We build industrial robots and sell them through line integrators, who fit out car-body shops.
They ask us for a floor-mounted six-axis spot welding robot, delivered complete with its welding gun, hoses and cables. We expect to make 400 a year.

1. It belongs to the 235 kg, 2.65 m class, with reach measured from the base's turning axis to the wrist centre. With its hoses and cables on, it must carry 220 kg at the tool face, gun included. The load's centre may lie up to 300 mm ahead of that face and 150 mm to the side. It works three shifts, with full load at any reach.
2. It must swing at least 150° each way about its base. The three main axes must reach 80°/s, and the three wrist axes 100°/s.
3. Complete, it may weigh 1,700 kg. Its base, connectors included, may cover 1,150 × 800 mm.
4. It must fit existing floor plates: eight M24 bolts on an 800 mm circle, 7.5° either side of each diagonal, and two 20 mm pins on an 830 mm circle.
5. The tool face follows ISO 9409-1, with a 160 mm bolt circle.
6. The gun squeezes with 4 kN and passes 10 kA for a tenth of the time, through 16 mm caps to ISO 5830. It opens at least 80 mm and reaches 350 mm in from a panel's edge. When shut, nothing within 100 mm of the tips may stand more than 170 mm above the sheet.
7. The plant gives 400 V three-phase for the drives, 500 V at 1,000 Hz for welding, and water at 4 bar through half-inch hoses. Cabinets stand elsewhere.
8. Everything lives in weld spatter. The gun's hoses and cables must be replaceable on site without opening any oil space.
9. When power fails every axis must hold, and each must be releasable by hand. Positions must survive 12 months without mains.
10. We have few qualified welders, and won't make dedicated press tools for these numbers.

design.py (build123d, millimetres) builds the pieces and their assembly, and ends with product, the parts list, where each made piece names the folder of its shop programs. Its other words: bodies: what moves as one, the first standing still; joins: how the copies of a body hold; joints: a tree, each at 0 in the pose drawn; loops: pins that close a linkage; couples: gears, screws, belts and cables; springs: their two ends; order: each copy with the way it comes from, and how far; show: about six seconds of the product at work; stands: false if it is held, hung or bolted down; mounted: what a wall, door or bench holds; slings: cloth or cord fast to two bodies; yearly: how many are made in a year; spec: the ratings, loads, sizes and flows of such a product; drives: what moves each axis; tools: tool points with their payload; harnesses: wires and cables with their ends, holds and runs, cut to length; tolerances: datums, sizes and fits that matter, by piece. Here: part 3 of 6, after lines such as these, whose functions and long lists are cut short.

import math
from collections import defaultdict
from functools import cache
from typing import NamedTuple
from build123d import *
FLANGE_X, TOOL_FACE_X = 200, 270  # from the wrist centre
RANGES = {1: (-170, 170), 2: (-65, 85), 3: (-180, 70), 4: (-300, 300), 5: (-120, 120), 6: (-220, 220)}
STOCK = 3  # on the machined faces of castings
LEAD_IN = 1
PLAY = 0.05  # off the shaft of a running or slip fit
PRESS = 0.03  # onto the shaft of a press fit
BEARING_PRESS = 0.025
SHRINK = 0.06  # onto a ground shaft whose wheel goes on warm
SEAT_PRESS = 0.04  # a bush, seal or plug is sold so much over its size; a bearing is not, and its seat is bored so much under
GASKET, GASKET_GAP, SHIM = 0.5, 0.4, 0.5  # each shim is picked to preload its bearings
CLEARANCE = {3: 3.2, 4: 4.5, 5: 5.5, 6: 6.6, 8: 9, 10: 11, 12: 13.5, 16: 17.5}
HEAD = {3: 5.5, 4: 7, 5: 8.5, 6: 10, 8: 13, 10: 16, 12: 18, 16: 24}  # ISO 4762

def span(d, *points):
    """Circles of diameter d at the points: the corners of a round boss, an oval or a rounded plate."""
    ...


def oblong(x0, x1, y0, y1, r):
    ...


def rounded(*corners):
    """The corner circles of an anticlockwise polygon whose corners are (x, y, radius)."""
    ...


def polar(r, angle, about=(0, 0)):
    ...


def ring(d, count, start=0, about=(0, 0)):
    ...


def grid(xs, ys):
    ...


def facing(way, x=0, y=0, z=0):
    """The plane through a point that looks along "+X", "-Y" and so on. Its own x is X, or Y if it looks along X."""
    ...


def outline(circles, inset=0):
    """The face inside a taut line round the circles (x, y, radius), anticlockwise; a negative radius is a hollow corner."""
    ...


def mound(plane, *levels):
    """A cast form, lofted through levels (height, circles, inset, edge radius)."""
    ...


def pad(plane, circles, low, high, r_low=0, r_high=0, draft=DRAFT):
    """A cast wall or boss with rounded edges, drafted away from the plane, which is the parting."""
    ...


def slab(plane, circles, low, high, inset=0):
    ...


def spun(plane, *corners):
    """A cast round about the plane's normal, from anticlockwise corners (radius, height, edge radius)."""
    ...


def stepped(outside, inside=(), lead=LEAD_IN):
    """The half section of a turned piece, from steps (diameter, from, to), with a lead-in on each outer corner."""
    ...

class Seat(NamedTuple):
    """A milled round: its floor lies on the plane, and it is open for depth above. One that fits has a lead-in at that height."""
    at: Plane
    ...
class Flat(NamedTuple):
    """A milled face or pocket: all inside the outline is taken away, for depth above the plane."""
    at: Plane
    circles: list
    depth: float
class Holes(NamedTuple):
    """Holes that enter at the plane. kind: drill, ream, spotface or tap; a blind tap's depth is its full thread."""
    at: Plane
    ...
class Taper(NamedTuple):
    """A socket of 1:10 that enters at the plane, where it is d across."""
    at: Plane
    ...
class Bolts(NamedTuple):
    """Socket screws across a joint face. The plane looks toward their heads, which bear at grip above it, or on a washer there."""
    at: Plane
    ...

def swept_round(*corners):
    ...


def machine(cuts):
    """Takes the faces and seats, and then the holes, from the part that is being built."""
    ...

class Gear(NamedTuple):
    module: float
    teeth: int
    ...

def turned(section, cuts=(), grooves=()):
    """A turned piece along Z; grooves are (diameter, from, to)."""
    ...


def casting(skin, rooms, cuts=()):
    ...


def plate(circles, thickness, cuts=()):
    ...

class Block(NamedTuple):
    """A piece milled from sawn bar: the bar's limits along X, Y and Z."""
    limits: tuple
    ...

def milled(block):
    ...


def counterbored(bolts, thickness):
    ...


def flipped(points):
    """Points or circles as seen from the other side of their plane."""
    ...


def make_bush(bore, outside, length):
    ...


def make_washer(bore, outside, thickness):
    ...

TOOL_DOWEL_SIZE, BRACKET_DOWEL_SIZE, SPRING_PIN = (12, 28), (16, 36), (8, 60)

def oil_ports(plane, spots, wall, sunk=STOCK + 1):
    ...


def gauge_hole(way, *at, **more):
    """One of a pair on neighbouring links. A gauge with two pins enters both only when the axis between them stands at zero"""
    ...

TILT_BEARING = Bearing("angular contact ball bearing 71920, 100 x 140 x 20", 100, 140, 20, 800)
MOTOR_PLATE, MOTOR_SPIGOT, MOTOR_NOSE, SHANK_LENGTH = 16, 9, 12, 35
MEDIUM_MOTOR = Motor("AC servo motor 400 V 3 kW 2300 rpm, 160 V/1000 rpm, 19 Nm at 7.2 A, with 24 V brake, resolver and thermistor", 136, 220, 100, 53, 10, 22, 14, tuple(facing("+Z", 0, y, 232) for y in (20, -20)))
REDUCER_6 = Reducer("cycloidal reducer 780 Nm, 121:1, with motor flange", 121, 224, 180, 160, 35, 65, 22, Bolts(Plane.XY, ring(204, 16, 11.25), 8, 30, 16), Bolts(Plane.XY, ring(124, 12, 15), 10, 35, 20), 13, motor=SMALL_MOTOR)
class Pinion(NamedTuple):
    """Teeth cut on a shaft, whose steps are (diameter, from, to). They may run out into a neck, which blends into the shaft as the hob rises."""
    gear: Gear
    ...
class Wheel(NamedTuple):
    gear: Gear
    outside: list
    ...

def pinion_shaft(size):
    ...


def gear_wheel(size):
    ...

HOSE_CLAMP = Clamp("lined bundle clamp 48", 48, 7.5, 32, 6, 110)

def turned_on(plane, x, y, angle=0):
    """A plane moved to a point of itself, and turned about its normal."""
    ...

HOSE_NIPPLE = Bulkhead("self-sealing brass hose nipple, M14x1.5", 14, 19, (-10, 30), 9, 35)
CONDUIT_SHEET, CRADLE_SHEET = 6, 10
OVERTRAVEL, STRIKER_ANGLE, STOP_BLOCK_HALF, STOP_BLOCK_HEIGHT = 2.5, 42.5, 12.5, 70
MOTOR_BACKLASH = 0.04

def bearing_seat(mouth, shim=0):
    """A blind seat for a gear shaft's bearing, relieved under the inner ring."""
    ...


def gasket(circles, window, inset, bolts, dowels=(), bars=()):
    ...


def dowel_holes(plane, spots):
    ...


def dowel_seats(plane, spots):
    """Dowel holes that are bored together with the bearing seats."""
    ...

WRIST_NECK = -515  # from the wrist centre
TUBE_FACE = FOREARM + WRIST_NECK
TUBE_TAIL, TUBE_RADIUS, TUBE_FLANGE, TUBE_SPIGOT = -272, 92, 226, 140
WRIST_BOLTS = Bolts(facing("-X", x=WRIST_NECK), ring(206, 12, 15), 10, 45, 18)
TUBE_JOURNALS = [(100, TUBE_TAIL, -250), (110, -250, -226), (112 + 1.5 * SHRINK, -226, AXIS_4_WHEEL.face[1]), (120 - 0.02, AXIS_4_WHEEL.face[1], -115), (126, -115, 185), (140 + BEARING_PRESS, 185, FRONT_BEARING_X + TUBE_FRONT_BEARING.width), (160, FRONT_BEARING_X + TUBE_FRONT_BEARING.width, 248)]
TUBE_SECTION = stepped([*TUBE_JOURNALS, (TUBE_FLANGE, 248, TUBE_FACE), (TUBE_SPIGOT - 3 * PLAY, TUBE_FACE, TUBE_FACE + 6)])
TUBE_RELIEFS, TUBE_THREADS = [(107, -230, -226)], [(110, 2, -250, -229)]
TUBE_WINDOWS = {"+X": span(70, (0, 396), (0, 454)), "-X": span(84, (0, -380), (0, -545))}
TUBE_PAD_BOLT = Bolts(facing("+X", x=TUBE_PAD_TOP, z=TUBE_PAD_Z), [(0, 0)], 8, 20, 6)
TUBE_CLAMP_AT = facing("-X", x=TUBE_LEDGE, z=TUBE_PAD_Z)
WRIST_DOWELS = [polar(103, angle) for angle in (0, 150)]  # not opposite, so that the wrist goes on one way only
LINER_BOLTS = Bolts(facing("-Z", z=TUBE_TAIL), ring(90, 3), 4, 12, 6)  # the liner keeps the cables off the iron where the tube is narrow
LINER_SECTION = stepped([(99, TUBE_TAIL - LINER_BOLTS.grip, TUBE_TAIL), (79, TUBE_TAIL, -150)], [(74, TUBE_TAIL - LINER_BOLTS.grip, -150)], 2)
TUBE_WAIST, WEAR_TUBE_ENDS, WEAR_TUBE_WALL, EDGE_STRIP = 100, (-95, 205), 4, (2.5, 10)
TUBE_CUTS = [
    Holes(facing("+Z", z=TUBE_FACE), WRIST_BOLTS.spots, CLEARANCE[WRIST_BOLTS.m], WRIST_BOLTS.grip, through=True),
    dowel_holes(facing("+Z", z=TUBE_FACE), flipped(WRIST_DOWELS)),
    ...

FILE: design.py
@cache
def arm_tube_skin():
    back = TUBE_FACE - WRIST_BOLTS.grip
    journals = [corner for d, a, b in TUBE_JOURNALS[1:] for corner in ((round(d) / 2 + STOCK, a - STOCK, 0), (round(d) / 2 + STOCK, b - 3 * STOCK, 0))]
    front = [(TUBE_RADIUS + 5, 245, 0), (TUBE_RADIUS + 5, 262, 6), (TUBE_RADIUS, 280, 30), (TUBE_RADIUS - 2, back, 4), (TUBE_FLANGE / 2 + STOCK, back, 0), (TUBE_FLANGE / 2 + STOCK, TUBE_FACE + STOCK, 0), (74, TUBE_FACE + STOCK, 0), (73, TUBE_FACE + 6 + STOCK, 0), (0, TUBE_FACE + 6 + STOCK, 0)]
    with BuildPart() as skin:
        add(spun(turned_on(Plane.XY, 0, 0, 90), (0, TUBE_TAIL - STOCK, 0), (53, TUBE_TAIL - STOCK, 0), (53, -259, 0), *journals, *front))
        add(pad(TUBE_PAD_BOLT.at.offset(-20), oblong(-35, 35, -33, 33, 10), 0, 20 + STOCK, draft=6))
    return skin.part


def arm_tube_rooms():
    with BuildPart() as room:
        add(spun(turned_on(Plane.XY, 0, 0, 90), (0, -300, 0), (40, -300, 0), (40, -150, 20), (TUBE_WAIST / 2, -100, 20), (TUBE_WAIST / 2, 170, 40), (60, 222, 30), (TUBE_RADIUS - 11, 272, 30), (TUBE_RADIUS - 13, TUBE_FACE - 25, 12), (58, TUBE_FACE - 12, 5), (58, 700, 0), (0, 700, 0)))
        add([slab(facing(way), window, 0, 120) for way, window in TUBE_WINDOWS.items()])
        add(slab(TUBE_CLAMP_AT, oblong(-60, 60, -18, 18, 6), -30, 0), mode=Mode.SUBTRACT)
    return [room.part]


def make_arm_tube(cuts=TUBE_CUTS):
    with BuildPart() as tube:
        add(casting(arm_tube_skin(), arm_tube_rooms()))
        add(turned(TUBE_SECTION, grooves=TUBE_RELIEFS), mode=Mode.INTERSECT)
        machine(cuts)
    return tube.part


def make_tube_liner():
    return turned(LINER_SECTION, [LINER_BOLTS.clear()])


def make_wear_tube():
    return turned(stepped([(TUBE_WAIST + 1, *WEAR_TUBE_ENDS)], [(TUBE_WAIST - 2 * WEAR_TUBE_WALL, *WEAR_TUBE_ENDS)]))


def make_edge_strip():
    """A channel whose legs grip the tube's wall."""
    (thickness, legs), side, window = EDGE_STRIP, facing("-X"), TUBE_WINDOWS["-X"]
    wall = lambda extra: swept_round((TUBE_RADIUS - 11 - extra, 276), (TUBE_RADIUS + extra, 276), (TUBE_RADIUS - 2 + extra, 646), (TUBE_RADIUS - 13 - extra, 646))
    with BuildPart() as strip:
        add(slab(side, window, 0, 120, -legs) & wall(thickness))
        add(slab(side, window, 0, 120, thickness), mode=Mode.SUBTRACT)
        add(wall(-0.3) - slab(side, window, 0, 120), mode=Mode.SUBTRACT)
    return strip.part


def make_tube_pad():
    return plate(oblong(-27, 27, -27, 27, 8), TUBE_PAD_BOLT.grip, [TUBE_PAD_BOLT.on(Plane.XY).clear()])


# ================================================================ wrist and axis 5, from the wrist centre

GEAR_SIDE, CABLE_SIDE = facing("+Y"), facing("-Y")
CHEEK_INSIDE, WHEEL_FLOOR, GEAR_FLOOR, GEAR_FACE, CABLE_FLOOR, CABLE_FACE, COVER_TOP = 116, 127, 137, 160, 130, 172, 224
AXIS_5_STAGES = [(Gear(2, 17, 0, MOTOR_BACKLASH), Gear(2, 73, 0, MOTOR_BACKLASH)), (Gear(2.5, 17), Gear(2.5, 73)), (Gear(4, 13, 0.45), Gear(4, 55, -0.45))]
AXIS_5_X = [-sum(small.module * (small.teeth + large.teeth) / 2 for small, large in AXIS_5_STAGES[k:]) for k in range(4)]
MOTOR_5_AT = facing("-Y", AXIS_5_X[0], 112)
GEAR_CHEEK = [(0, 0, 144), (-310, 64, 80), (-395, 50, 42), (-395, -50, 42), (-310, -64, 80)]
CABLE_CHEEK = [(0, 0, 102), (-290, 50, 60), (-398, 62, 46), (-398, -62, 46), (-290, -50, 60)]
# Sections of the body along X, from the round neck to the root of the fork.
WRIST_ROWS = [(-486, -114, 114, 114, 113), (-465, -124, 122, 115, 100), (-440, -150, 140, 118, 70), (-400, -166, 150, 122, 48), (-320, -168, 152, 127, 40), (-228, -168, 152, 128, 40)]
WRIST_WINDOW = oblong(-412, -256, -66, 92, 22)
TILT_BEARING_Y, TILT_BEARING_BOSS = 126, span(162)
COVER_BEARING_Y = 201
# Axis 5's buffers sit on a lug of the tilt housing, and meet a wedge inside the gear cheek
TILT_LUG_HALF, TILT_BUFFER, WEDGE_FACE, WEDGE_HALF = 63, (40, 18, 15), 93, 72
WEDGE_SLOPE = math.radians(180 - RANGES[5][1] - OVERTRAVEL)
WEDGE_TIP = -(TILT_LUG_HALF + TILT_BUFFER[2]) / math.sin(WEDGE_SLOPE)
WEDGE_FLANK = [(WEDGE_TIP - WEDGE_HALF / math.tan(WEDGE_SLOPE), WEDGE_HALF, 6), (-210, WEDGE_HALF, 6)]

WRIST_COVER_SPOTS, WRIST_COVER_RELIEFS = (
    [*(polar(132 + out, angle) for angle in range(-90, 91, 20)), *(polar(out, side * way, (x, side * z)) for x, z, way in ((-90, 132, 90), (-185, 132, 90), (-285, 132, 90), (-378, 100, 125), (-425, 40, 180)) for side in (-1, 1))]
    for out in (0, 3)
)
WRIST_COVER_BOLTS = Bolts(GEAR_SIDE.offset(GEAR_FACE), WRIST_COVER_SPOTS, 8, 25, 12)
WRIST_COVER_DOWELS = [(-45, 132), (-235, -132)]
WRIST_COVER_OIL = oil_ports(GEAR_SIDE.offset(203), [(-322, -66), (-322, 66), (-326, -101)], 14, 26)
CABLE_COVER_SPOTS, CABLE_COVER_RELIEFS = ([*(polar(93 + out, angle) for angle in (-90, -30, 30, 90)), *((x, side * (z + out)) for x, z in ((-140, 97), (-280, 101), (-400, 99)) for side in (1, -1))] for out in (0, 3))
CABLE_COVER_BOLTS = Bolts(CABLE_SIDE.offset(CABLE_FACE), CABLE_COVER_SPOTS, 6, 20, 10)
WRIST_CLAMP_AT = turned_on(CABLE_SIDE.offset(214), -270, 0, 90)
# A wall across the cable cheek and its cover parts motor 5's open bay from the room of the tilt bearing and motor 6's plugs.
# The cover's gasket runs over it, and the cables pass it in a split gland
PARTITION_X, PARTITION_WALL = -232, 14
PARTITION = oblong(PARTITION_X - PARTITION_WALL / 2, PARTITION_X + PARTITION_WALL / 2, -98, 98, 1)
WRIST_GLAND_SIZE, WRIST_GLAND_BORE, WRIST_GLAND_SQUEEZE = 28, 12.5, 1.4
WRIST_GLAND_AT = facing("-Y", PARTITION_X, WRIST_GLAND_SIZE - CABLE_FACE)

AXIS_5_PINION = Pinion(AXIS_5_STAGES[0][0], [(AXIS_5_STAGES[0][0].tip, -54, -26), (26, -26, -MOTOR_NOSE), (MEDIUM_MOTOR.shank + PRESS, -MOTOR_NOSE, SHANK_LENGTH - MOTOR_NOSE)])
JOURNALS = [(25 + BEARING_PRESS, GEAR_FLOOR - 15, GEAR_FLOOR), (25 + BEARING_PRESS, COVER_BEARING_Y, COVER_BEARING_Y + 15)]
AXIS_5_FIRST_SHAFT = Pinion(AXIS_5_STAGES[1][0], [JOURNALS[0], (32 + SHRINK, GEAR_FLOOR, 173), (AXIS_5_STAGES[1][0].tip, 173, 199), (32, 199, COVER_BEARING_Y), JOURNALS[1]], 156)
AXIS_5_SECOND_SHAFT = Pinion(AXIS_5_STAGES[2][0], [(25 + BEARING_PRESS, WHEEL_FLOOR - 15, WHEEL_FLOOR), (32, WHEEL_FLOOR, 129), (AXIS_5_STAGES[2][0].tip, 129, 175), (32 + SHRINK, 175, COVER_BEARING_Y), JOURNALS[1]], 187.5)
AXIS_5_FIRST_WHEEL = Wheel(AXIS_5_STAGES[0][1], [(AXIS_5_STAGES[0][1].tip, 140, 164), (52, 164, 173)], [(32, 140, 173)], (8, 19.3))
AXIS_5_SECOND_WHEEL = Wheel(AXIS_5_STAGES[1][1], [(AXIS_5_STAGES[1][1].tip, 175, 198)], [(32, 175, 198)], (8, 19.3))

TILT_SIDE, TILT_RECESS, TRUNNION_FLANGE, TRUNNION_TOP = 113, 108, TILT_BEARING_Y + TILT_BEARING.width + SHIM, 150
TILT_PINS, TILT_PIN_DEPTH = ring(80, 4), 9  # spring pins through wheel and trunnion into the tilt housing
# The trunnion's nose passes the seal's lip freely, and a ground cone of 25 degrees, to DIN 3760, then lifts the lip onto the journal
TILT_NOSE_D, TILT_CONE = 94, 6.5
TILT_JOURNAL, TILT_NOSE = (TILT_BEARING.bore + BEARING_PRESS, -TRUNNION_FLANGE, -TILT_SIDE - TILT_CONE), (TILT_NOSE_D + BEARING_PRESS, -TILT_SIDE, -TILT_RECESS)
TILT_TRUNNION_SECTION = stepped([(112 - PLAY, -TRUNNION_TOP, -TRUNNION_FLANGE), TILT_JOURNAL, TILT_NOSE], [(50, -TRUNNION_TOP, -TILT_RECESS)], 0.5)
TILT_GEAR_BOLTS = Bolts(GEAR_SIDE.offset(TILT_RECESS), ring(76, 8, 22.5), 12, 70, 54)
TILT_CABLE_BOLTS = Bolts(CABLE_SIDE.offset(TILT_RECESS), ring(76, 8, 22.5), 12, 60, TRUNNION_TOP - TILT_RECESS)
TILT_TRUNNION_CUTS = [TILT_CABLE_BOLTS.on(facing("-Z", z=-TILT_RECESS)).clear(), Holes(facing("-Z", z=-TRUNNION_TOP), TILT_PINS, SPRING_PIN[0], TRUNNION_TOP - TILT_RECESS, through=True)]
AXIS_5_WHEEL = Wheel(AXIS_5_STAGES[2][1], [(AXIS_5_STAGES[2][1].tip, 130, 173)], [(176, 130, 147), (112, 147, TRUNNION_TOP), (50, TRUNNION_TOP, 162), (100, 162, 173)], cuts=[Holes(Plane.XY.offset(162), spots, d, 12, through=True) for spots, d in ((TILT_GEAR_BOLTS.spots, CLEARANCE[12]), (TILT_PINS, SPRING_PIN[0]))])

WRIST_CUTS = [
    Flat(WRIST_COVER_BOLTS.at, oblong(-460, 170, -170, 170, 12), STOCK),
    *(cut for x, floor in zip(AXIS_5_X[1:], (GEAR_FLOOR, WHEEL_FLOOR)) for cut in bearing_seat(facing("+Y", x, floor))),
    WRIST_COVER_BOLTS.tapped(),
    *dowel_seats(WRIST_COVER_BOLTS.at, WRIST_COVER_DOWELS),
    Flat(CABLE_COVER_BOLTS.at, oblong(-470, 130, -140, 140, 12), STOCK),
    *(cut for side in (GEAR_SIDE, CABLE_SIDE) for cut in (Seat(side.offset(TILT_BEARING_Y), TILT_BEARING.seat(aluminium=True), 19, True), Seat(side.offset(CHEEK_INSIDE - 1), 120, TILT_BEARING_Y - CHEEK_INSIDE + 1, True))),
    Flat(MOTOR_5_AT, oblong(-69, 69, -69, 69, 14), STOCK),
    MEDIUM_MOTOR.seat(MOTOR_5_AT),
    MEDIUM_MOTOR.threads(MOTOR_5_AT),
    CABLE_COVER_BOLTS.tapped(),
    Flat(WRIST_GLAND_AT, oblong(-20, 20, -WRIST_GLAND_SIZE / 2, WRIST_GLAND_SIZE / 2, 11), WRIST_GLAND_SIZE),
    *(Flat(side.offset(104), oblong(-497, -466, -14, 14, 9), 25) for side in (GEAR_SIDE, CABLE_SIDE)),  # scallops in the neck
    Seat(WRIST_BOLTS.at, 250, STOCK),
    Seat(WRIST_BOLTS.at.offset(-8), TUBE_SPIGOT, 8, True),
    WRIST_BOLTS.tapped(),
    dowel_holes(WRIST_BOLTS.at, WRIST_DOWELS),
    gauge_hole("+Z", -40, -150, 104),
    Holes(facing("+Z", z=128), [(-378, 102), (-290, 102), (-314, -108)], 8, 10, "tap"),  # these and the next are for the user's equipment
    Holes(Plane(Rot(-30, 0, 0) * facing("+Z", x=-498, z=116).location), [(0, 0)], 8, 10, "tap"),
]


def wrist_body(rows, wall=0):
    return Solid.make_loft([facing("+X", x=x) * outline(oblong(y0, y1, -half, half, r), wall).outer_wire() for x, y0, y1, half, r in rows])


@cache
def wrist_housing_skin():
    with BuildPart() as skin:
        add(wrist_body(WRIST_ROWS))
        add(spun(facing("+X"), (0, WRIST_NECK - STOCK, 0), (116, WRIST_NECK - STOCK, 0), (116, -480, 4), (0, -480, 0)))
        add(pad(GEAR_SIDE.offset(GEAR_FACE + STOCK), GEAR_CHEEK, CHEEK_INSIDE - GEAR_FACE - STOCK, 0, 16))
        add(pad(CABLE_SIDE.offset(CABLE_FACE + STOCK), CABLE_CHEEK, CHEEK_INSIDE - CABLE_FACE - STOCK, 0, 14))
        add(pad(GEAR_SIDE.offset(CHEEK_INSIDE + 2), rounded((WEDGE_TIP, 0, 12), *WEDGE_FLANK, *flipped(WEDGE_FLANK)), WEDGE_FACE - CHEEK_INSIDE - 2, 0, 2))
        for way in (1, -1):  # haunches at the root of each cheek
            corners = [(-240, 70 * way, 0), (-150, 122 * way, 0), (-240, 122 * way, 0)]
            add(slab(Plane.XY, rounded(*corners[::way]), -90, 90))
    return skin.part


@cache
def wrist_housing_rooms():
    with BuildPart() as room:
        add(pad(MOTOR_5_AT, oblong(-86, 86, -87, 87, 26), STOCK, 310, 6, draft=0))
        add(pad(MOTOR_5_AT, oblong(-70, 94, -110, 110, 24), STOCK + 2, 232, 14, 14, 0))
        add(mound(facing("+X"), (-540, oblong(-62, 62, -62, 62, 61), 0, 0), (-487, oblong(-66, 66, -66, 66, 65), 0, 0), (-440, oblong(-128, 104, -84, 84, 50), 0, 0), (-405, oblong(-150, 104, -84, 84, 40), 0, 0)))
        add(slab(Plane.XY, WRIST_WINDOW, 0, 160))
        add(slab(MOTOR_5_AT, span(56), -40, 10))
        with BuildPart():
            add(slab(GEAR_SIDE, [(0, 0, 117), (AXIS_5_X[2], 0, 38)], WHEEL_FLOOR, GEAR_FACE))
            add(slab(GEAR_SIDE, TILT_BEARING_BOSS, WHEEL_FLOOR, GEAR_FACE), mode=Mode.SUBTRACT)
        for side, cheek, floor, wall in ((GEAR_SIDE, GEAR_CHEEK, GEAR_FLOOR, 24), (CABLE_SIDE, CABLE_CHEEK, CABLE_FLOOR, 18)):
            with BuildPart():
                add(slab(side, cheek, floor, 200, wall))
                add(slab(side, TILT_BEARING_BOSS, floor, TILT_BEARING_Y + 19), mode=Mode.SUBTRACT)
                add(spun(side, (0, 100, 0), (57, 100, 0), (57, TILT_BEARING_Y + STOCK, 0), (67, TILT_BEARING_Y + STOCK, 0), (67, 170, 0), (0, 170, 0)))
        add(slab(CABLE_SIDE, PARTITION, CABLE_FLOOR - 1, 201), mode=Mode.SUBTRACT)
    return [room.part]


def make_wrist_housing():
    return casting(wrist_housing_skin(), wrist_housing_rooms(), WRIST_CUTS)


WRIST_COVER_INSIDE = facing("-Y", y=GEAR_FACE)
WRIST_COVER_CROWN = [(10, 0, 58), (-300, 28, 30), (-350, 22, 22), (-350, -22, 22), (-300, -28, 30)]
WRIST_COVER_CUTS = [
    Flat(WRIST_COVER_INSIDE.offset(-GASKET_GAP), oblong(-460, 170, -170, 170, 12), STOCK + GASKET_GAP),
    *(cut for x in AXIS_5_X[1:3] for cut in bearing_seat(facing("-Y", x, COVER_BEARING_Y), SHIM)),
    *dowel_seats(WRIST_COVER_INSIDE, flipped(WRIST_COVER_DOWELS)),
    WRIST_COVER_BOLTS.sunk(40)._replace(spots=WRIST_COVER_RELIEFS, d=20),
    WRIST_COVER_BOLTS.clear(),
    *WRIST_COVER_OIL,
]


@cache
def wrist_cover_skin():
    with BuildPart() as skin:
        add(mound(GEAR_SIDE, (GEAR_FACE - STOCK, GEAR_CHEEK, 0, 0), (172, GEAR_CHEEK, 1, 10), (201, GEAR_CHEEK, 16, 12), (COVER_TOP + 2, WRIST_COVER_CROWN, 0, 0)))
        add(pad(GEAR_SIDE.offset(COVER_TOP + 4), [(-2, 0, 31), (-350, 21, 10), (-350, -21, 10)], -4, 0, draft=30), mode=Mode.SUBTRACT)  # name panel
    return skin.part


def wrist_cover_rooms():
    with BuildPart() as room:
        add(mound(GEAR_SIDE, (GEAR_FACE - 10, GEAR_CHEEK, 23, 0), (195, GEAR_CHEEK, 25, 5), (COVER_TOP - 6, WRIST_COVER_CROWN, 2, 0)))
        add([pad(facing("-Y", x, COVER_TOP), span(74), 0, COVER_TOP - COVER_BEARING_Y, draft=4) for x in AXIS_5_X[1:3]], mode=Mode.SUBTRACT)
        add([pad(facing("-Y", y=COVER_TOP), span(40, spot), 0, COVER_TOP - 190, draft=4) for spot in flipped(WRIST_COVER_OIL[0].spots)], mode=Mode.SUBTRACT)
    return [room.part]


def make_wrist_cover():
    return casting(wrist_cover_skin(), wrist_cover_rooms(), WRIST_COVER_CUTS)


def make_wrist_cover_gasket():
    return gasket(GEAR_CHEEK, GEAR_CHEEK, 23, WRIST_COVER_BOLTS, WRIST_COVER_DOWELS)


CABLE_COVER_CUTS = [Flat(facing("+Y", y=-CABLE_FACE - GASKET_GAP), oblong(-470, 130, -140, 140, 12), STOCK + GASKET_GAP), CABLE_COVER_BOLTS.sunk(35)._replace(spots=CABLE_COVER_RELIEFS, d=18), CABLE_COVER_BOLTS.clear(), HOSE_CLAMP.bolts(WRIST_CLAMP_AT).tapped(18)]


def cable_cover_skin():
    return mound(CABLE_SIDE, (CABLE_FACE - STOCK, CABLE_CHEEK, 0, 0), (184, CABLE_CHEEK, 1, 8), (214, CABLE_CHEEK, 14, 10))


def cable_cover_rooms():
    with BuildPart() as room:
        add(mound(CABLE_SIDE, (CABLE_FACE - 10, CABLE_CHEEK, 18, 0), (209, CABLE_CHEEK, 21, 6)))
        add([pad(WRIST_CLAMP_AT, span(26, spot), -18, 0, draft=4) for spot in HOSE_CLAMP.bolts(WRIST_CLAMP_AT).spots], mode=Mode.SUBTRACT)
        add(slab(CABLE_SIDE, PARTITION, CABLE_FACE - 11, 210, 0.5), mode=Mode.SUBTRACT)
    return [room.part]


def make_cable_cover():
    return casting(cable_cover_skin(), cable_cover_rooms(), CABLE_COVER_CUTS)


def make_cable_cover_gasket():
    return gasket(CABLE_CHEEK, CABLE_CHEEK, 18, CABLE_COVER_BOLTS, bars=[PARTITION])


def make_wrist_gland():
    """It slides into the wall's notch, with a flange on each side; the cover squeezes it round the cables."""
    half, wall = WRIST_GLAND_SIZE / 2, PARTITION_WALL / 2
    with BuildPart() as gland:
        add(slab(facing("+X"), oblong(-half - WRIST_GLAND_SQUEEZE, half + WRIST_GLAND_SQUEEZE, -WRIST_GLAND_SQUEEZE, WRIST_GLAND_SIZE, 0.1), -wall, wall))
        add([slab(facing("+X"), oblong(-half - 4, half + 4, -4, WRIST_GLAND_SIZE, 0.1), low, low + 3) for low in (-wall - 3, wall)])
        add(slab(facing("+X", z=half), span(WRIST_GLAND_BORE), -wall - 3, wall + 3), mode=Mode.SUBTRACT)
    return gland.part


def make_axis_5_pinion():
    return pinion_shaft(AXIS_5_PINION)


def make_axis_5_first_shaft():
    return pinion_shaft(AXIS_5_FIRST_SHAFT)


def make_axis_5_second_shaft():
    return pinion_shaft(AXIS_5_SECOND_SHAFT)


def make_axis_5_first_wheel():
    return gear_wheel(AXIS_5_FIRST_WHEEL)


def make_axis_5_second_wheel():
    return gear_wheel(AXIS_5_SECOND_WHEEL)


def make_axis_5_wheel():
    return gear_wheel(AXIS_5_WHEEL)


def make_tilt_trunnion():
    return turned(TILT_TRUNNION_SECTION, TILT_TRUNNION_CUTS)


def make_sealing_cap():
    return turned(stepped([(50 + SEAT_PRESS, 0, 8)]), [Seat(Plane.XY.offset(2), 44, 6)])


# ================================================================ tilt housing and axis 6

REDUCER_6_AT = facing("+X", x=FLANGE_X - REDUCER_6.height)
MOTOR_6_AT = turned_on(facing("-X", x=REDUCER_6_AT.origin.X - REDUCER_6.spigot), 0, 0, -90)
TILT_REAR = -100
TILT_SECTION = [(0, TILT_REAR - STOCK, 0), (88, TILT_REAR - STOCK, 0), (92, 30, 80), (112, 100, 20), (112, REDUCER_6_AT.origin.X + STOCK, 0), (0, REDUCER_6_AT.origin.X + STOCK, 0)]
MOTOR_CAP_BOLTS = Bolts(facing("-X", x=TILT_REAR), ring(158, 4, 45), 6, 20, 10)
TILT_BUFFER_BOLTS = [Bolts(turned_on(facing(way, 110, 103).offset(TILT_LUG_HALF), 0, 0, turn), [(0, 0)], 5, 16, 5) for way, turn in (("+Z", 0), ("-Z", 180))]
TILT_BUFFER_SEAT = oblong(45, 175, TILT_LUG_HALF, TILT_LUG_HALF + 30, 11)
TILT_CUTS = [
    Seat(REDUCER_6_AT, 270, STOCK),
    Seat(REDUCER_6_AT.offset(-REDUCER_6.spigot - 1), REDUCER_6.body, REDUCER_6.spigot + 1, True),
    REDUCER_6.on_case(REDUCER_6_AT).tapped(),
    *(cut for bolts in (TILT_GEAR_BOLTS, TILT_CABLE_BOLTS) for cut in (Seat(bolts.at.offset(TILT_SIDE - TILT_RECESS), 170, STOCK), Seat(bolts.at, TILT_NOSE_D, TILT_SIDE - TILT_RECESS, True), bolts.tapped())),
    Holes(TILT_GEAR_BOLTS.at, TILT_PINS, SPRING_PIN[0], TILT_PIN_DEPTH + 1),
    Seat(MOTOR_CAP_BOLTS.at, 200, STOCK),
    MOTOR_CAP_BOLTS.tapped(),
    *(Flat(GEAR_SIDE.offset(WEDGE_FACE), seat, 25) for seat in (TILT_BUFFER_SEAT, flipped(TILT_BUFFER_SEAT))),
]
TILT_SIDE_HOLES = [*(bolt.tapped() for bolt in TILT_BUFFER_BOLTS), gauge_hole("+Z", x=118, z=112)]
MOTOR_CAP_CUTS = [Seat(facing("+X", x=TILT_REAR), 200, STOCK), MOTOR_CAP_BOLTS.sunk(45)._replace(spots=ring(164, 4, 45), d=18), MOTOR_CAP_BOLTS.clear()]

# The tool face is ISO 9409-1-160-11-M12, with a recess of 100 H7 and a dowel hole of 12 H7.
DISC_BOLTS = REDUCER_6.on_output(REDUCER_6_AT)
ADAPTER_PLATE, TOOL_RECESS, TOOL_RECESS_DEPTH = 20, 100, 8
TOOL_DOWEL, *TOOL_SPOTS = ring(160, 12, 90)
TOOL_BOLTS = Bolts(facing("+X", x=TOOL_FACE_X), TOOL_SPOTS, 12, 25, 7)
DISC_PLACE = facing("+X").location
DISC_SECTION = stepped([(178, FLANGE_X - 5, FLANGE_X), (212, FLANGE_X, TOOL_FACE_X)], [(REDUCER_6.output, FLANGE_X - 5, FLANGE_X), (90, FLANGE_X, TOOL_FACE_X - TOOL_RECESS_DEPTH), (TOOL_RECESS, TOOL_FACE_X - TOOL_RECESS_DEPTH, TOOL_FACE_X)])
DISC_CUTS = [
    DISC_BOLTS.seen_from(DISC_PLACE).sunk(TOOL_FACE_X - FLANGE_X - DISC_BOLTS.grip),
    DISC_BOLTS.seen_from(DISC_PLACE).clear(),
    TOOL_BOLTS.seen_from(DISC_PLACE).tapped(),
    Holes(facing("+Z", z=TOOL_FACE_X), [TOOL_DOWEL], 12, 15, "ream"),
    gauge_hole("-Y", y=-106, z=215),
]


@cache
def tilt_housing_skin():
    with BuildPart() as skin:
        add(spun(turned_on(facing("+X"), 0, 0, 90), *TILT_SECTION))
        add(pad(GEAR_SIDE, span(150), -TILT_SIDE - STOCK, TILT_SIDE + STOCK, draft=4))
        fillet(skin.edges(Select.NEW), 8)
        add(pad(GEAR_SIDE.offset(60), oblong(66, REDUCER_6_AT.origin.X + STOCK, -TILT_LUG_HALF - STOCK - 1, TILT_LUG_HALF + STOCK + 1, 4), 0, 52))
    return skin.part


def tilt_housing_rooms():
    with BuildPart() as room:
        add(spun(turned_on(facing("+X"), 0, 0, 90), (0, -130, 0), (70, -130, 0), (72, 40, 40), (87, 85, 20), (87, 160, 0), (0, 160, 0)))
        add(slab(CABLE_SIDE, span(50), 0, 140))
    return [room.part]


def make_tilt_housing():
    return casting(tilt_housing_skin(), tilt_housing_rooms(), TILT_CUTS + TILT_SIDE_HOLES)


def motor_cap_skin():
    return spun(MOTOR_CAP_BOLTS.at, (0, -STOCK, 0), (88, -STOCK, 0), (87, 14, 6), (70, 63, 24), (0, 63, 0))


def motor_cap_rooms():
    return [spun(MOTOR_CAP_BOLTS.at, (0, -10, 0), (70, -10, 0), (65, 57, 20), (0, 57, 0))]


def make_motor_cap():
    return casting(motor_cap_skin(), motor_cap_rooms(), MOTOR_CAP_CUTS)


def make_turning_disc():
    return turned(DISC_SECTION, DISC_CUTS)


# ================================================================ gun: X runs out from the wrist centre and Z toward the motor; flat pieces lie on z = 0

GUN_PLATE = 16
GUN_BACK = TOOL_FACE_X + 2 * ADAPTER_PLATE
GUN_PIVOT, ACTUATOR_PIVOT, NUT_PIVOT = (620, -85), (510, 178), (731, 178)
CHEEK_HALF, LEVER_HALF, SIDE_GAP = 60, 40, 4  # to their inner faces
GUN_SHIM = 1  # beside each bush; it is picked in steps of 0.1 to take up the tolerance of the plates
BUSH_FLANGE = SIDE_GAP - GUN_SHIM - PLAY
TIP_X, FIXED_TIP, MOVING_TIP, GUN_STROKE = 1116, -69, -49, 55
PIVOT_D, SHOULDER_SCREW_D = 25, 16
GUN_THRUST, SQUEEZE = 8500, 4000  # newtons from the screw, and at the tips: the most that caps of 16 take

# In each arm the water runs to the cap through a thin tube, and comes back round it
BUTT_D, BUTT_LENGTH, WATER_BORE, FEED_BORE, COOLING_TUBE = 26, 28, 10, 7, (6, 4)
RETURN_PORT, TUBE_PLUG, FEED_PORT = 120, 138, 150  # along the bore
WATER_SLEEVE_D, WATER_SLEEVE_LENGTH, WATER_SLEEVE_BACK, WATER_O_RING = 12, 28, 17, (9.5, 1.5)
WATER_SLEEVE_BORE, WATER_COLLAR = 8, (16, WATER_SLEEVE_BACK - 4.4, WATER_SLEEVE_BACK - 0.2)
WATER_SLEEVE_SECTION = stepped([(WATER_SLEEVE_D - 2 * PLAY, 0, WATER_COLLAR[1]), WATER_COLLAR, (WATER_SLEEVE_D - 2 * PLAY, WATER_COLLAR[2], WATER_SLEEVE_LENGTH)], lead=0.5)
WATER_SLEEVE_GROOVES = [(WATER_O_RING[0], z - 1, z + 1) for z in (4, WATER_SLEEVE_LENGTH - 4)]

ADAPTER_PLACE = facing("+X", x=TOOL_FACE_X).location
BACK_PLATE_PLACE = facing("+X", x=TOOL_FACE_X + ADAPTER_PLATE).location
CHEEK_PLACES = [facing("-Y", y=y).location for y in (-CHEEK_HALF, CHEEK_HALF + GUN_PLATE)]
LEVER_PLACES = [facing("-Y", y=y).location for y in (-LEVER_HALF, LEVER_HALF + GUN_PLATE)]
NEAR_CHEEK = facing("-Y", y=-CHEEK_HALF - GUN_PLATE)

TRANSFORMER_TOP, TRANSFORMER_BOTTOM, CHEEK_FRONT, FRONT_PLATE, INSULATION = -105, -275, 684, 20, 1
CHEEK = [(GUN_BACK, TRANSFORMER_TOP, 2), (590, TRANSFORMER_TOP, 3), (600, -145, 8), (CHEEK_FRONT, -145, 2), (CHEEK_FRONT, -12, 2), (605, -12, 25), (605, 70, 20), (548, 110, 30), (530, 202, 22), (492, 202, 22), (455, 110, 30), (GUN_BACK, 110, 2)]
LEVER = [(*GUN_PIVOT, 36), (692, -20, -22), (690, 14, 10), (720, 105, -20), (*NUT_PIVOT, 26), (655, 125, 30), (628, 75, 28)]
GUN_BOLTS = Bolts(Plane(BACK_PLATE_PLACE), grid((-102, 102), (-86, 91)), 12, 40, ADAPTER_PLATE)
CHEEK_REAR_BOLTS = Bolts(facing("-X", x=GUN_BACK, z=GUN_PLATE / 2), grid((-90, -55, 0, 55, 90), [0]), 8, 30, 10)
CHEEK_FRONT_BOLTS = Bolts(facing("+X", x=CHEEK_FRONT, z=GUN_PLATE / 2), grid((-132, -105, -52, -25), [0]), 8, 30, 10)
TRANSFORMER_BOLTS = Bolts(facing("-Y", y=TRANSFORMER_TOP, z=GUN_PLATE / 2), grid((460, 570), [0]), 8, 30, 10)
BRIDGE_BOLTS = Bolts(facing("-Y", y=-LEVER_HALF), [(680, 20), (680, 56), (680, 92.5)], 10, 25, 9)
BRIDGE_FAR_BOLTS = Bolts(facing("+Y", y=LEVER_HALF), flipped(BRIDGE_BOLTS.spots), *BRIDGE_BOLTS[2:])
LEVER_DOWELS = [(668, 38), (668, 120)]
BRIDGE_DOWELS = [Holes(bolts.at, spots, TOOL_DOWEL_SIZE[0], TOOL_DOWEL_SIZE[1] / 2 + 0.5, "ream") for bolts, spots in ((BRIDGE_BOLTS, LEVER_DOWELS), (BRIDGE_FAR_BOLTS, flipped(LEVER_DOWELS)))]
GUN_CLAMP_AT = turned_on(facing("+X", x=GUN_BACK), 205, 0, 90)
MANIFOLD_BOLTS = Bolts(Plane(ADAPTER_PLACE), [(47, 119), (73, 119)], 6, 30, ADAPTER_PLATE)
WATER_BLOCK_BOLTS = Bolts(NEAR_CHEEK, [(345, 72), (373, 50)], 6, 40, 30)
HEAT_SWITCH_BOLTS = Bolts(NEAR_CHEEK, [(477, 45), (497, 63)], 6, 40, 30)
WELD_BRACKET_BOLTS = Bolts(NEAR_CHEEK, [(555, 25), (588, 25)], 8, 20, CONDUIT_SHEET)


class Blank(NamedTuple):
    """A piece cut from plate: its outline and the holes that the laser cuts, and what is machined afterwards."""
    circles: list
    thickness: float
    holes: list = []
    cuts: list = []


def from_plate(blank):
    return plate(blank.circles, blank.thickness, [*blank.holes, *blank.cuts])


def slotted(bolts, thickness, reach):
    """Counterbored slots along the plane's y."""
    levels = ((HEAD[bolts.m] + 2, bolts.grip), (CLEARANCE[bolts.m], -0.5))
    return [Flat(bolts.at.offset(floor), span(d, (x, y - reach), (x, y + reach)), thickness - floor) for d, floor in levels for x, y in bolts.spots]


def through(spots, d, thickness, kind="drill"):
    return Holes(Plane.XY.offset(thickness), spots, d, thickness, kind, True)


class GunArm(NamedTuple):
    """Its root and its neck are (x, width, bottom, top); the split clamp on its end holds a shank at the height axis,
    whose butt stands in a socket behind the split. From there the water bore climbs toward the root at the angle rise.
    The root has a pair of screws at each of the rows."""
    root: tuple
    neck: tuple
    end: float
    axis: float
    shank: float
    clamp_xs: tuple
    rise: float
    rows: tuple

    @property
    def butt(self):
        return self.neck[0] - BUTT_LENGTH

    @property
    def waterway(self):
        return Plane(Pos(self.butt - 12, 0, self.axis) * Rot(0, self.rise, 0) * facing("+X").location)

    @property
    def ports(self):
        spots = [self.waterway.offset(-port).origin for port in (FEED_PORT, RETURN_PORT)]
        return Holes(facing("+Y", y=self.root[1] / 2), [(round(spot.X), -round(spot.Z)) for spot in spots], HOSE_NIPPLE.thread, 13, "tap")

    @property
    def water_cuts(self):
        socket = [Holes(self.seat.at, [(0, 0)], BUTT_D, BUTT_LENGTH, "ream")] * (self.shank > BUTT_D)
        sleeve = Holes(self.seat.at.offset(-BUTT_LENGTH), [(0, 0)], WATER_SLEEVE_D, WATER_SLEEVE_BACK + 0.5, "ream")
        bores = [Holes(self.waterway.offset(-start), [(0, 0)], d, end - start, point=118) for d, start, end in ((WATER_BORE, 0, TUBE_PLUG), (FEED_BORE, TUBE_PLUG, FEED_PORT + 5))]
        return [*socket, sleeve, *bores, Holes(*self.ports[:2], FEED_BORE - 1, self.root[1] / 2), self.ports]

    @property
    def half(self):
        return self.shank / 2 + 15

    @property
    def clamp_bolts(self):
        return Bolts(facing("+Z", z=self.axis - 0.5), grid(self.clamp_xs, (7 - self.half, self.half - 7)), 8, 35 if self.shank < 30 else 40, self.shank / 2 + 8)

    def root_bolts(self, m, length, grip):
        return Bolts(facing("-X", x=self.root[0]), flipped(grid((-14, 14), self.rows)), m, length, grip)

    @property
    def seat(self):
        return Seat(facing("+X", x=self.neck[0], z=self.axis), self.shank, self.end - self.neck[0], True)

    def block(self, cuts):
        (x0, w0, bottom, top), (x1, w1, low, high) = self.root, self.neck
        start, stop, heel = x0 + 50, x1 - 6, self.axis - LIP_DEPTH
        flank = [(x0 - 30, w0 / 2, 11), (self.ports.spots[1][0] + 14, w0 / 2, 60), (stop, w1 / 2, 11), (stop, 70, 11), (x0 - 30, 70, 11)]
        back = [(start - 12, top + 1, 11), (stop, high, 11), (self.end + 30, high, 11), (self.end + 30, top + 40, 11), (start - 12, top + 40, 11)]
        belly = [(x0 - 30, heel - 50, 11), (stop, heel - 50, 11), (stop, low, 11), (start, bottom, 60), (x0 - 30, bottom, 11)]
        floor = min(bottom, heel)
        tapers = [Flat(facing("-Y", y=self.half + 0.5), rounded(*side), 2 * self.half + 1) for side in (back, belly)]
        tapers += [Flat(facing(way, z=(bottom + high) / 2).offset(-0.5), side, top - floor) for way in ("+Z", "-Z") for side in (rounded(*flank), flipped(rounded(*flank)))]
        lip = [(x1, self.axis - 0.5, LIP_ROUND), (self.end + 30, self.axis - 0.5, 11), (self.end + 30, high + 30, 11), (x1, high + 30, 11)]
        split = tapers[0]._replace(circles=rounded(*lip))
        bore = Holes(facing("+X", x=self.end, z=self.axis), [(0, 0)], self.shank, self.end - (x1 if self.shank > BUTT_D else self.butt), "ream")
        return Block((x0, self.end, -self.half, self.half, floor, top), [bore, *tapers, split, self.clamp_bolts.tapped(self.axis - 0.5 - floor), *self.water_cuts, *cuts])

    @property
    def cap(self):
        return Block((self.neck[0] + LIP_ROUND + 0.5, self.end, -self.half, self.half, self.axis + 0.5, self.axis + self.shank / 2 + 7.5), [self.seat, self.clamp_bolts.clear()])


LIP_DEPTH, LIP_ROUND = 28, 8.5
# Each arm's four screws stand toward the edge that the squeeze lifts, and bear on a steel plate. At 50 kN each they keep 15 MPa or more
# on all of its root, even at the drive's peak
FIXED_ARM = GunArm((CHEEK_FRONT + FRONT_PLATE + INSULATION, 54, -150, -85), (1000, 40, -146, -106), 1034, -126, BUTT_D, (1021,), 0, (-128, -97))
MOVING_ARM = GunArm((700, 56, 65, 129), (1010, 42, 46, 86), 1060, 66, 36, (1029, 1050), 6, (77, 108))
CLAMP_PLATE, INSULATED_HOLE = 10, 16
FIXED_ARM_BOLTS = FIXED_ARM.root_bolts(12, 60, FRONT_PLATE + 2 * INSULATION + CLAMP_PLATE)
BRIDGE_BACK = 655
MOVING_ARM_BOLTS = MOVING_ARM.root_bolts(12, 80, MOVING_ARM.root[0] - BRIDGE_BACK + CLAMP_PLATE)
BRIDGE_PLATE_PLACE = facing("+X", BRIDGE_BACK - CLAMP_PLATE, 0, MOVING_ARM.rows[0] - FIXED_ARM.rows[0]).location
CONDUCTOR = 10
BAR_PLACE = Pos(0, 0, FIXED_ARM.root[2] - CONDUCTOR)
BAR_ARM_BOLTS = Bolts(facing("-Z", z=FIXED_ARM.root[2]), [(722, 0), (745, 0)], 8, 30, CONDUCTOR, True)
BAR_TERMINAL_BOLTS = BAR_ARM_BOLTS._replace(spots=[(608, -12), (608, 12)], length=25)
SHUNT_LEVER_BOLTS = Bolts(facing("-X", x=BRIDGE_BACK, z=38), [(-11, 0), (11, 0)], 8, 30, CONDUCTOR, True)
SHUNT_TERMINAL_BOLTS = SHUNT_LEVER_BOLTS.on(turned_on(facing("-X", x=535, z=-82), 0, 0, 180))._replace(length=25)
BRAIDS, BRAID_WIDTH, BRAID_THICKNESS, LUG_FLOOR = 4, 46, 2, 10

FIXED_ARM_BLOCK = FIXED_ARM.block([FIXED_ARM_BOLTS.tapped(), BAR_ARM_BOLTS.tapped()])
MOVING_ARM_BLOCK = MOVING_ARM.block([MOVING_ARM_BOLTS.tapped()])
BRIDGE = Block((BRIDGE_BACK, MOVING_ARM.root[0], -LEVER_HALF, LEVER_HALF, 5, 132), [MOVING_ARM_BOLTS.clear(), SHUNT_LEVER_BOLTS.tapped(), BRIDGE_BOLTS.tapped(), BRIDGE_FAR_BOLTS.tapped(), *BRIDGE_DOWELS])

# A ring centres adapter and gun on the tool face's recess, and a dowel in each joint sets their turn
GUN_DOWEL = (-102, 0)
CENTRING_RING_ENDS = (1 - TOOL_RECESS_DEPTH, ADAPTER_PLATE + TOOL_RECESS_DEPTH - 1)
CENTRING_RING_STEPS = [(TOOL_RECESS - 0.02, CENTRING_RING_ENDS[0], 0), (TOOL_RECESS + SEAT_PRESS, 0, ADAPTER_PLATE), (TOOL_RECESS - 0.02, ADAPTER_PLATE, CENTRING_RING_ENDS[1])]
CENTRING_RING_BORE = (90, *CENTRING_RING_ENDS)
CENTRING_RING_SECTION = stepped(CENTRING_RING_STEPS, [CENTRING_RING_BORE])
ADAPTER = Blank(oblong(-130, 130, -110, 130, 25), ADAPTER_PLATE, [through([(0, 0)], 90, ADAPTER_PLATE)], [
    Seat(facing("+Z", z=-0.5), TOOL_RECESS, ADAPTER_PLATE + 0.5, True),
    *counterbored(TOOL_BOLTS.on(Plane.XY), ADAPTER_PLATE),
    through([TOOL_DOWEL, GUN_DOWEL], TOOL_DOWEL_SIZE[0], ADAPTER_PLATE, "ream"),
    through(GUN_BOLTS.spots, GUN_BOLTS.m, ADAPTER_PLATE, "tap"),
    MANIFOLD_BOLTS.on(Plane.XY).clear(),
])
BACK_PLATE = Blank(rounded((-122, -105, 18), (122, -105, 18), (224, -52, 12), (224, 52, 12), (122, 110, 18), (-122, 110, 18)), ADAPTER_PLATE, [through([(0, 0)], 90, ADAPTER_PLATE)], [
    *(cut for place in CHEEK_PLACES for cut in counterbored(CHEEK_REAR_BOLTS.moved(place).seen_from(BACK_PLATE_PLACE), ADAPTER_PLATE)),
    Holes(facing("-Z"), flipped(GUN_BOLTS.spots), CLEARANCE[GUN_BOLTS.m], ADAPTER_PLATE, through=True),
    Seat(facing("-Z", z=TOOL_RECESS_DEPTH), TOOL_RECESS, TOOL_RECESS_DEPTH, True),
    through([GUN_DOWEL], TOOL_DOWEL_SIZE[0], ADAPTER_PLATE, "ream"),
    HOSE_CLAMP.bolts(GUN_CLAMP_AT).seen_from(BACK_PLATE_PLACE).tapped(ADAPTER_PLATE),
])
GUN_CHEEK = Blank(rounded(*CHEEK), GUN_PLATE, [through([(400, -35)], 80, GUN_PLATE)], [
    through([(648, -118), (648, -136), (532, 104)], 6, GUN_PLATE),
    through([GUN_PIVOT], PIVOT_D, GUN_PLATE, "ream"),
    through([ACTUATOR_PIVOT], 22, GUN_PLATE, "ream"),
    *(through(bolts.spots, bolts.m, GUN_PLATE, "tap") for bolts in (WATER_BLOCK_BOLTS, HEAT_SWITCH_BOLTS, WELD_BRACKET_BOLTS)),
    *(bolts.tapped() for bolts in (CHEEK_REAR_BOLTS, CHEEK_FRONT_BOLTS, TRANSFORMER_BOLTS)),
])
FRONT_PLATE_PLACE = facing("+X", x=CHEEK_FRONT).location
GUN_FRONT = Blank(oblong(-76, 76, -148, -12, 4), FRONT_PLATE, [], [
    *(cut for place in CHEEK_PLACES for cut in counterbored(CHEEK_FRONT_BOLTS.moved(place).seen_from(FRONT_PLATE_PLACE), FRONT_PLATE)),
    through(flipped(FIXED_ARM_BOLTS.spots), INSULATED_HOLE, FRONT_PLATE),
])
INSULATING_PAD = Blank(oblong(-32, 32, -149, -76, 4), INSULATION, [through(flipped(FIXED_ARM_BOLTS.spots), INSULATED_HOLE, INSULATION)])
ARM_CLAMP_PLATE = Blank(oblong(-28, 28, -145, -80, 4), CLAMP_PLATE, [through(flipped(FIXED_ARM_BOLTS.spots), CLEARANCE[FIXED_ARM_BOLTS.m], CLAMP_PLATE)])
LEVER_PLATE = Blank(LEVER, GUN_PLATE, [], [*(Seat(facing("+Z", *pivot, -0.5), 32, GUN_PLATE + 0.5, True) for pivot in (GUN_PIVOT, NUT_PIVOT)), through(BRIDGE_BOLTS.spots, CLEARANCE[BRIDGE_BOLTS.m], GUN_PLATE), through(LEVER_DOWELS, TOOL_DOWEL_SIZE[0], GUN_PLATE, "ream")])
NEAR_LEVER, FAR_LEVER = (LEVER_PLATE._replace(cuts=[*LEVER_PLATE.cuts, bolts.seen_from(place).sunk(GUN_PLATE - bolts.grip)]) for bolts, place in zip((BRIDGE_BOLTS, BRIDGE_FAR_BOLTS), LEVER_PLACES))
CONDUCTOR_BAR = Blank(oblong(592, 756, -24, 24, 4), CONDUCTOR, [], [through([*BAR_ARM_BOLTS.spots, *BAR_TERMINAL_BOLTS.spots], CLEARANCE[8], CONDUCTOR)])

PIVOT_PLACE = facing("-Y", GUN_PIVOT[0], 0, GUN_PIVOT[1]).location
PIVOT_HALF, PIVOT_WASHER = CHEEK_HALF + GUN_PLATE, (10.5, 30, 2.5)
PIVOT_JOURNALS = [(PIVOT_D - 0.02, -PIVOT_HALF, CHEEK_HALF + 1), (PIVOT_D + SEAT_PRESS, CHEEK_HALF + 1, PIVOT_HALF)]
PIVOT_HEAD = (36, PIVOT_HALF, PIVOT_HALF + 10)
PIVOT_SECTION = stepped([*PIVOT_JOURNALS, PIVOT_HEAD])
PIVOT_BOLT = Bolts(facing("-Z", z=-PIVOT_HALF), [(0, 0)], 10, 20, PIVOT_WASHER[2])
# Both poles of the welding circuit are insulated from the frame: the fixed arm by its pads and tubes, the lever by its four bushes.
PIVOT_BUSH = (PIVOT_D + 0.04, 32, GUN_PLATE, 40, BUSH_FLANGE)
ACTUATOR_BUSH = (SHOULDER_SCREW_D + PLAY, 22, GUN_PLATE, 28, BUSH_FLANGE)
GUN_SHIMS = {"Pivot shim": (PIVOT_D, 35), "Cylinder shim": (SHOULDER_SCREW_D, 22)}  # DIN 988
INSULATING_TUBE = (12.5, INSULATED_HOLE - 2 * PLAY, FRONT_PLATE + 2 * INSULATION - 0.2)

# The electrode caps are 16 across, to ISO 5830. They and the stem seat in tapers of 1:10, with their shoulders clear.
CAP_LENGTH, CAP_STEM, SHANK_BORE, SHANK_BEND, SHANK_CHAMFER, TAPER_GAP = 14, 12, 11, 39, 3, 1
HOLDER_PLACE, HOLDER_END, STEM_D = facing("+X", z=MOVING_ARM.axis).location, 1138, 20

HOLDER_SECTION = stepped([(BUTT_D - PLAY, MOVING_ARM.butt, MOVING_ARM.neck[0]), (MOVING_ARM.shank, MOVING_ARM.neck[0], HOLDER_END)], lead=2)
HOLDER_NECK = [(MOVING_ARM.shank - 3, 1068, 1090)]
HOLDER_TAPER = Taper(facing("-Y", y=-MOVING_ARM.shank / 2, z=TIP_X), STEM_D, 14)
# The elbow turns the feed from the arm's tube down into the stem's, and the return passes round it
WATER_ELBOW_D, WATER_ELBOW_FOOT, WATER_ELBOW_TOP, TUBE_SOCKET = 14, -12, 9.5, 6
WATER_ELBOW_SECTION = stepped([(9, WATER_ELBOW_FOOT, -4), (WATER_ELBOW_D + PRESS, -4, WATER_ELBOW_TOP)], lead=0.5)
WATER_ELBOW_CUTS = [
    Holes(facing("-Z", z=WATER_ELBOW_FOOT), [(0, 0)], COOLING_TUBE[0], TUBE_SOCKET, "ream", point=118),
    Holes(facing("-Z", z=WATER_ELBOW_FOOT), [(0, 0)], COOLING_TUBE[1], 2 - WATER_ELBOW_FOOT, point=118),
    Holes(facing("-X", x=-(WATER_ELBOW_D + PRESS) / 2), [(0, 0)], COOLING_TUBE[0], WATER_ELBOW_D / 2 - 1, point=118),
]
HOLDER_CUTS = [
    Holes(HOLDER_TAPER.at, [(0, 0)], 18.5, MOVING_ARM.shank / 2 + 3, point=118),
    Holes(HOLDER_TAPER.at, [(0, 0)], WATER_ELBOW_D, MOVING_ARM.shank / 2 + WATER_ELBOW_TOP, "ream", point=118),
    Holes(facing("-Z", z=MOVING_ARM.butt), [(0, 0)], WATER_BORE, TIP_X - MOVING_ARM.butt),
    Holes(facing("-Z", z=MOVING_ARM.butt), [(0, 0)], WATER_SLEEVE_D, WATER_SLEEVE_LENGTH - WATER_SLEEVE_BACK + 0.5, "ream", lead=LEAD_IN),  # its lead-in takes the O-ring in
]
STEM_FOOT, STEM_SHOULDER, STEM_SEAT = MOVING_TIP + CAP_LENGTH, MOVING_ARM.axis - MOVING_ARM.shank / 2 - TAPER_GAP, 12
STEM_TOP = STEM_SHOULDER + TAPER_GAP + STEM_SEAT
STEM_SECTION = [(8, STEM_FOOT), (8, -12), (13, 8), (13, STEM_SHOULDER), (HOLDER_TAPER.radius(-TAPER_GAP) + PRESS, STEM_SHOULDER), (HOLDER_TAPER.radius(STEM_SEAT - 0.5) + PRESS, STEM_TOP - 0.5), (HOLDER_TAPER.radius(STEM_SEAT) - 0.5, STEM_TOP), (0, STEM_TOP), (0, STEM_FOOT)]
STEM_CUTS = [Holes(facing("+Z", z=STEM_TOP), [(0, 0)], 14, 30, point=118), Holes(facing("+Z", z=STEM_TOP), [(0, 0)], WATER_BORE, STEM_TOP - STEM_FOOT, through=True)]
STEM_TAPER, SHANK_TAPER = (Taper(mouth, CAP_STEM, 8) for mouth in (facing("-Z", z=STEM_FOOT), facing("+Z", TIP_X, 0, FIXED_TIP - CAP_LENGTH)))
SHANK_BUTT = HOLDER_CUTS[-1]._replace(at=facing("-X", FIXED_ARM.butt, 0, FIXED_ARM.axis))
ELBOW_MOUTH = facing("+Y", y=30, z=15)


def make_adapter_plate():
    return from_plate(ADAPTER)


def make_gun_back_plate():
    return from_plate(BACK_PLATE)


def make_gun_cheek():
    return from_plate(GUN_CHEEK)


def make_gun_front_plate():
    return from_plate(GUN_FRONT)


def make_insulating_pad():
    return from_plate(INSULATING_PAD)


def make_arm_clamp_plate():
    return from_plate(ARM_CLAMP_PLATE)


def make_centring_ring():
    return turned(CENTRING_RING_SECTION)


def make_gun_shim(bore, outside):
    return make_washer(bore + 2 * PLAY, outside, GUN_SHIM)


def make_right_lever():
    return from_plate(NEAR_LEVER)


def make_left_lever():
    return from_plate(FAR_LEVER)


def make_conductor_bar():
    return from_plate(CONDUCTOR_BAR)


def make_lever_bridge():
    return milled(BRIDGE)


def make_fixed_arm():
    return milled(FIXED_ARM_BLOCK)


def make_moving_arm():
    return milled(MOVING_ARM_BLOCK)


def make_shank_clamp():
    return milled(FIXED_ARM.cap)


def make_holder_clamp():
    return milled(MOVING_ARM.cap)


def make_gun_pivot():
    return turned(PIVOT_SECTION, [PIVOT_BOLT.tapped()])


def make_bent_shank():
    r = FIXED_ARM.shank / 2
    with BuildPart() as shank:
        with BuildLine(Plane.XZ):
            FilletPolyline((FIXED_ARM.butt, FIXED_ARM.axis), (TIP_X, FIXED_ARM.axis), (TIP_X, FIXED_TIP - CAP_LENGTH), radius=SHANK_BEND)
        with BuildSketch(SHANK_BUTT.at):
            Circle(r)
            Circle(SHANK_BORE / 2, mode=Mode.SUBTRACT)
        sweep()
        add([end.at * swept_round((r - SHANK_CHAMFER - 1, 1), (r + 1, -SHANK_CHAMFER - 1), (r + 1, 1)) for end in (SHANK_TAPER, SHANK_BUTT)], mode=Mode.SUBTRACT)
        machine([SHANK_TAPER, SHANK_BUTT])
    return shank.part


def make_electrode_holder():
    return turned(HOLDER_SECTION, [HOLDER_TAPER, *HOLDER_CUTS], HOLDER_NECK)


def make_electrode_stem():
    return turned(STEM_SECTION, [STEM_TAPER, *STEM_CUTS])


def make_water_elbow():
    return turned(WATER_ELBOW_SECTION, WATER_ELBOW_CUTS)


def make_electrode_cap():
    thin, thick = (STEM_TAPER.radius(depth) + PRESS for depth in (7, -TAPER_GAP))
    with BuildPart() as cap:
        add(spun(Plane.XY, (0, 6, 0), (4.5, 4, 0), (4.5, -7, 0), (thin, -7, 0.5), (thick, TAPER_GAP, 0), (8, TAPER_GAP, 0), (8, CAP_LENGTH, 5.5), (0, CAP_LENGTH, 0)))
    return cap.part


def make_water_sleeve():
    return turned(WATER_SLEEVE_SECTION, [through([(0, 0)], WATER_SLEEVE_BORE, WATER_SLEEVE_LENGTH)], WATER_SLEEVE_GROOVES)


def cooling_tube(arm, *way):
    """Its plug parts the arm's two ports, and seats on the step of the bore."""
    plug, (outside, bore) = arm.waterway.offset(-TUBE_PLUG), COOLING_TUBE
    with BuildPart() as tube:
        with BuildLine(Plane.XZ):
            FilletPolyline((plug.origin.X, plug.origin.Z), *way, radius=SHANK_BEND)
        with BuildSketch(plug):
            Circle(outside / 2)
            Circle(bore / 2, mode=Mode.SUBTRACT)
        sweep()
        add(plug * make_bush(bore + 1, WATER_BORE + 0.3, 8))
    return tube.part


def make_shank_cooling_tube():
    return cooling_tube(FIXED_ARM, (TIP_X, FIXED_ARM.axis), (TIP_X, FIXED_TIP - CAP_LENGTH + 1))
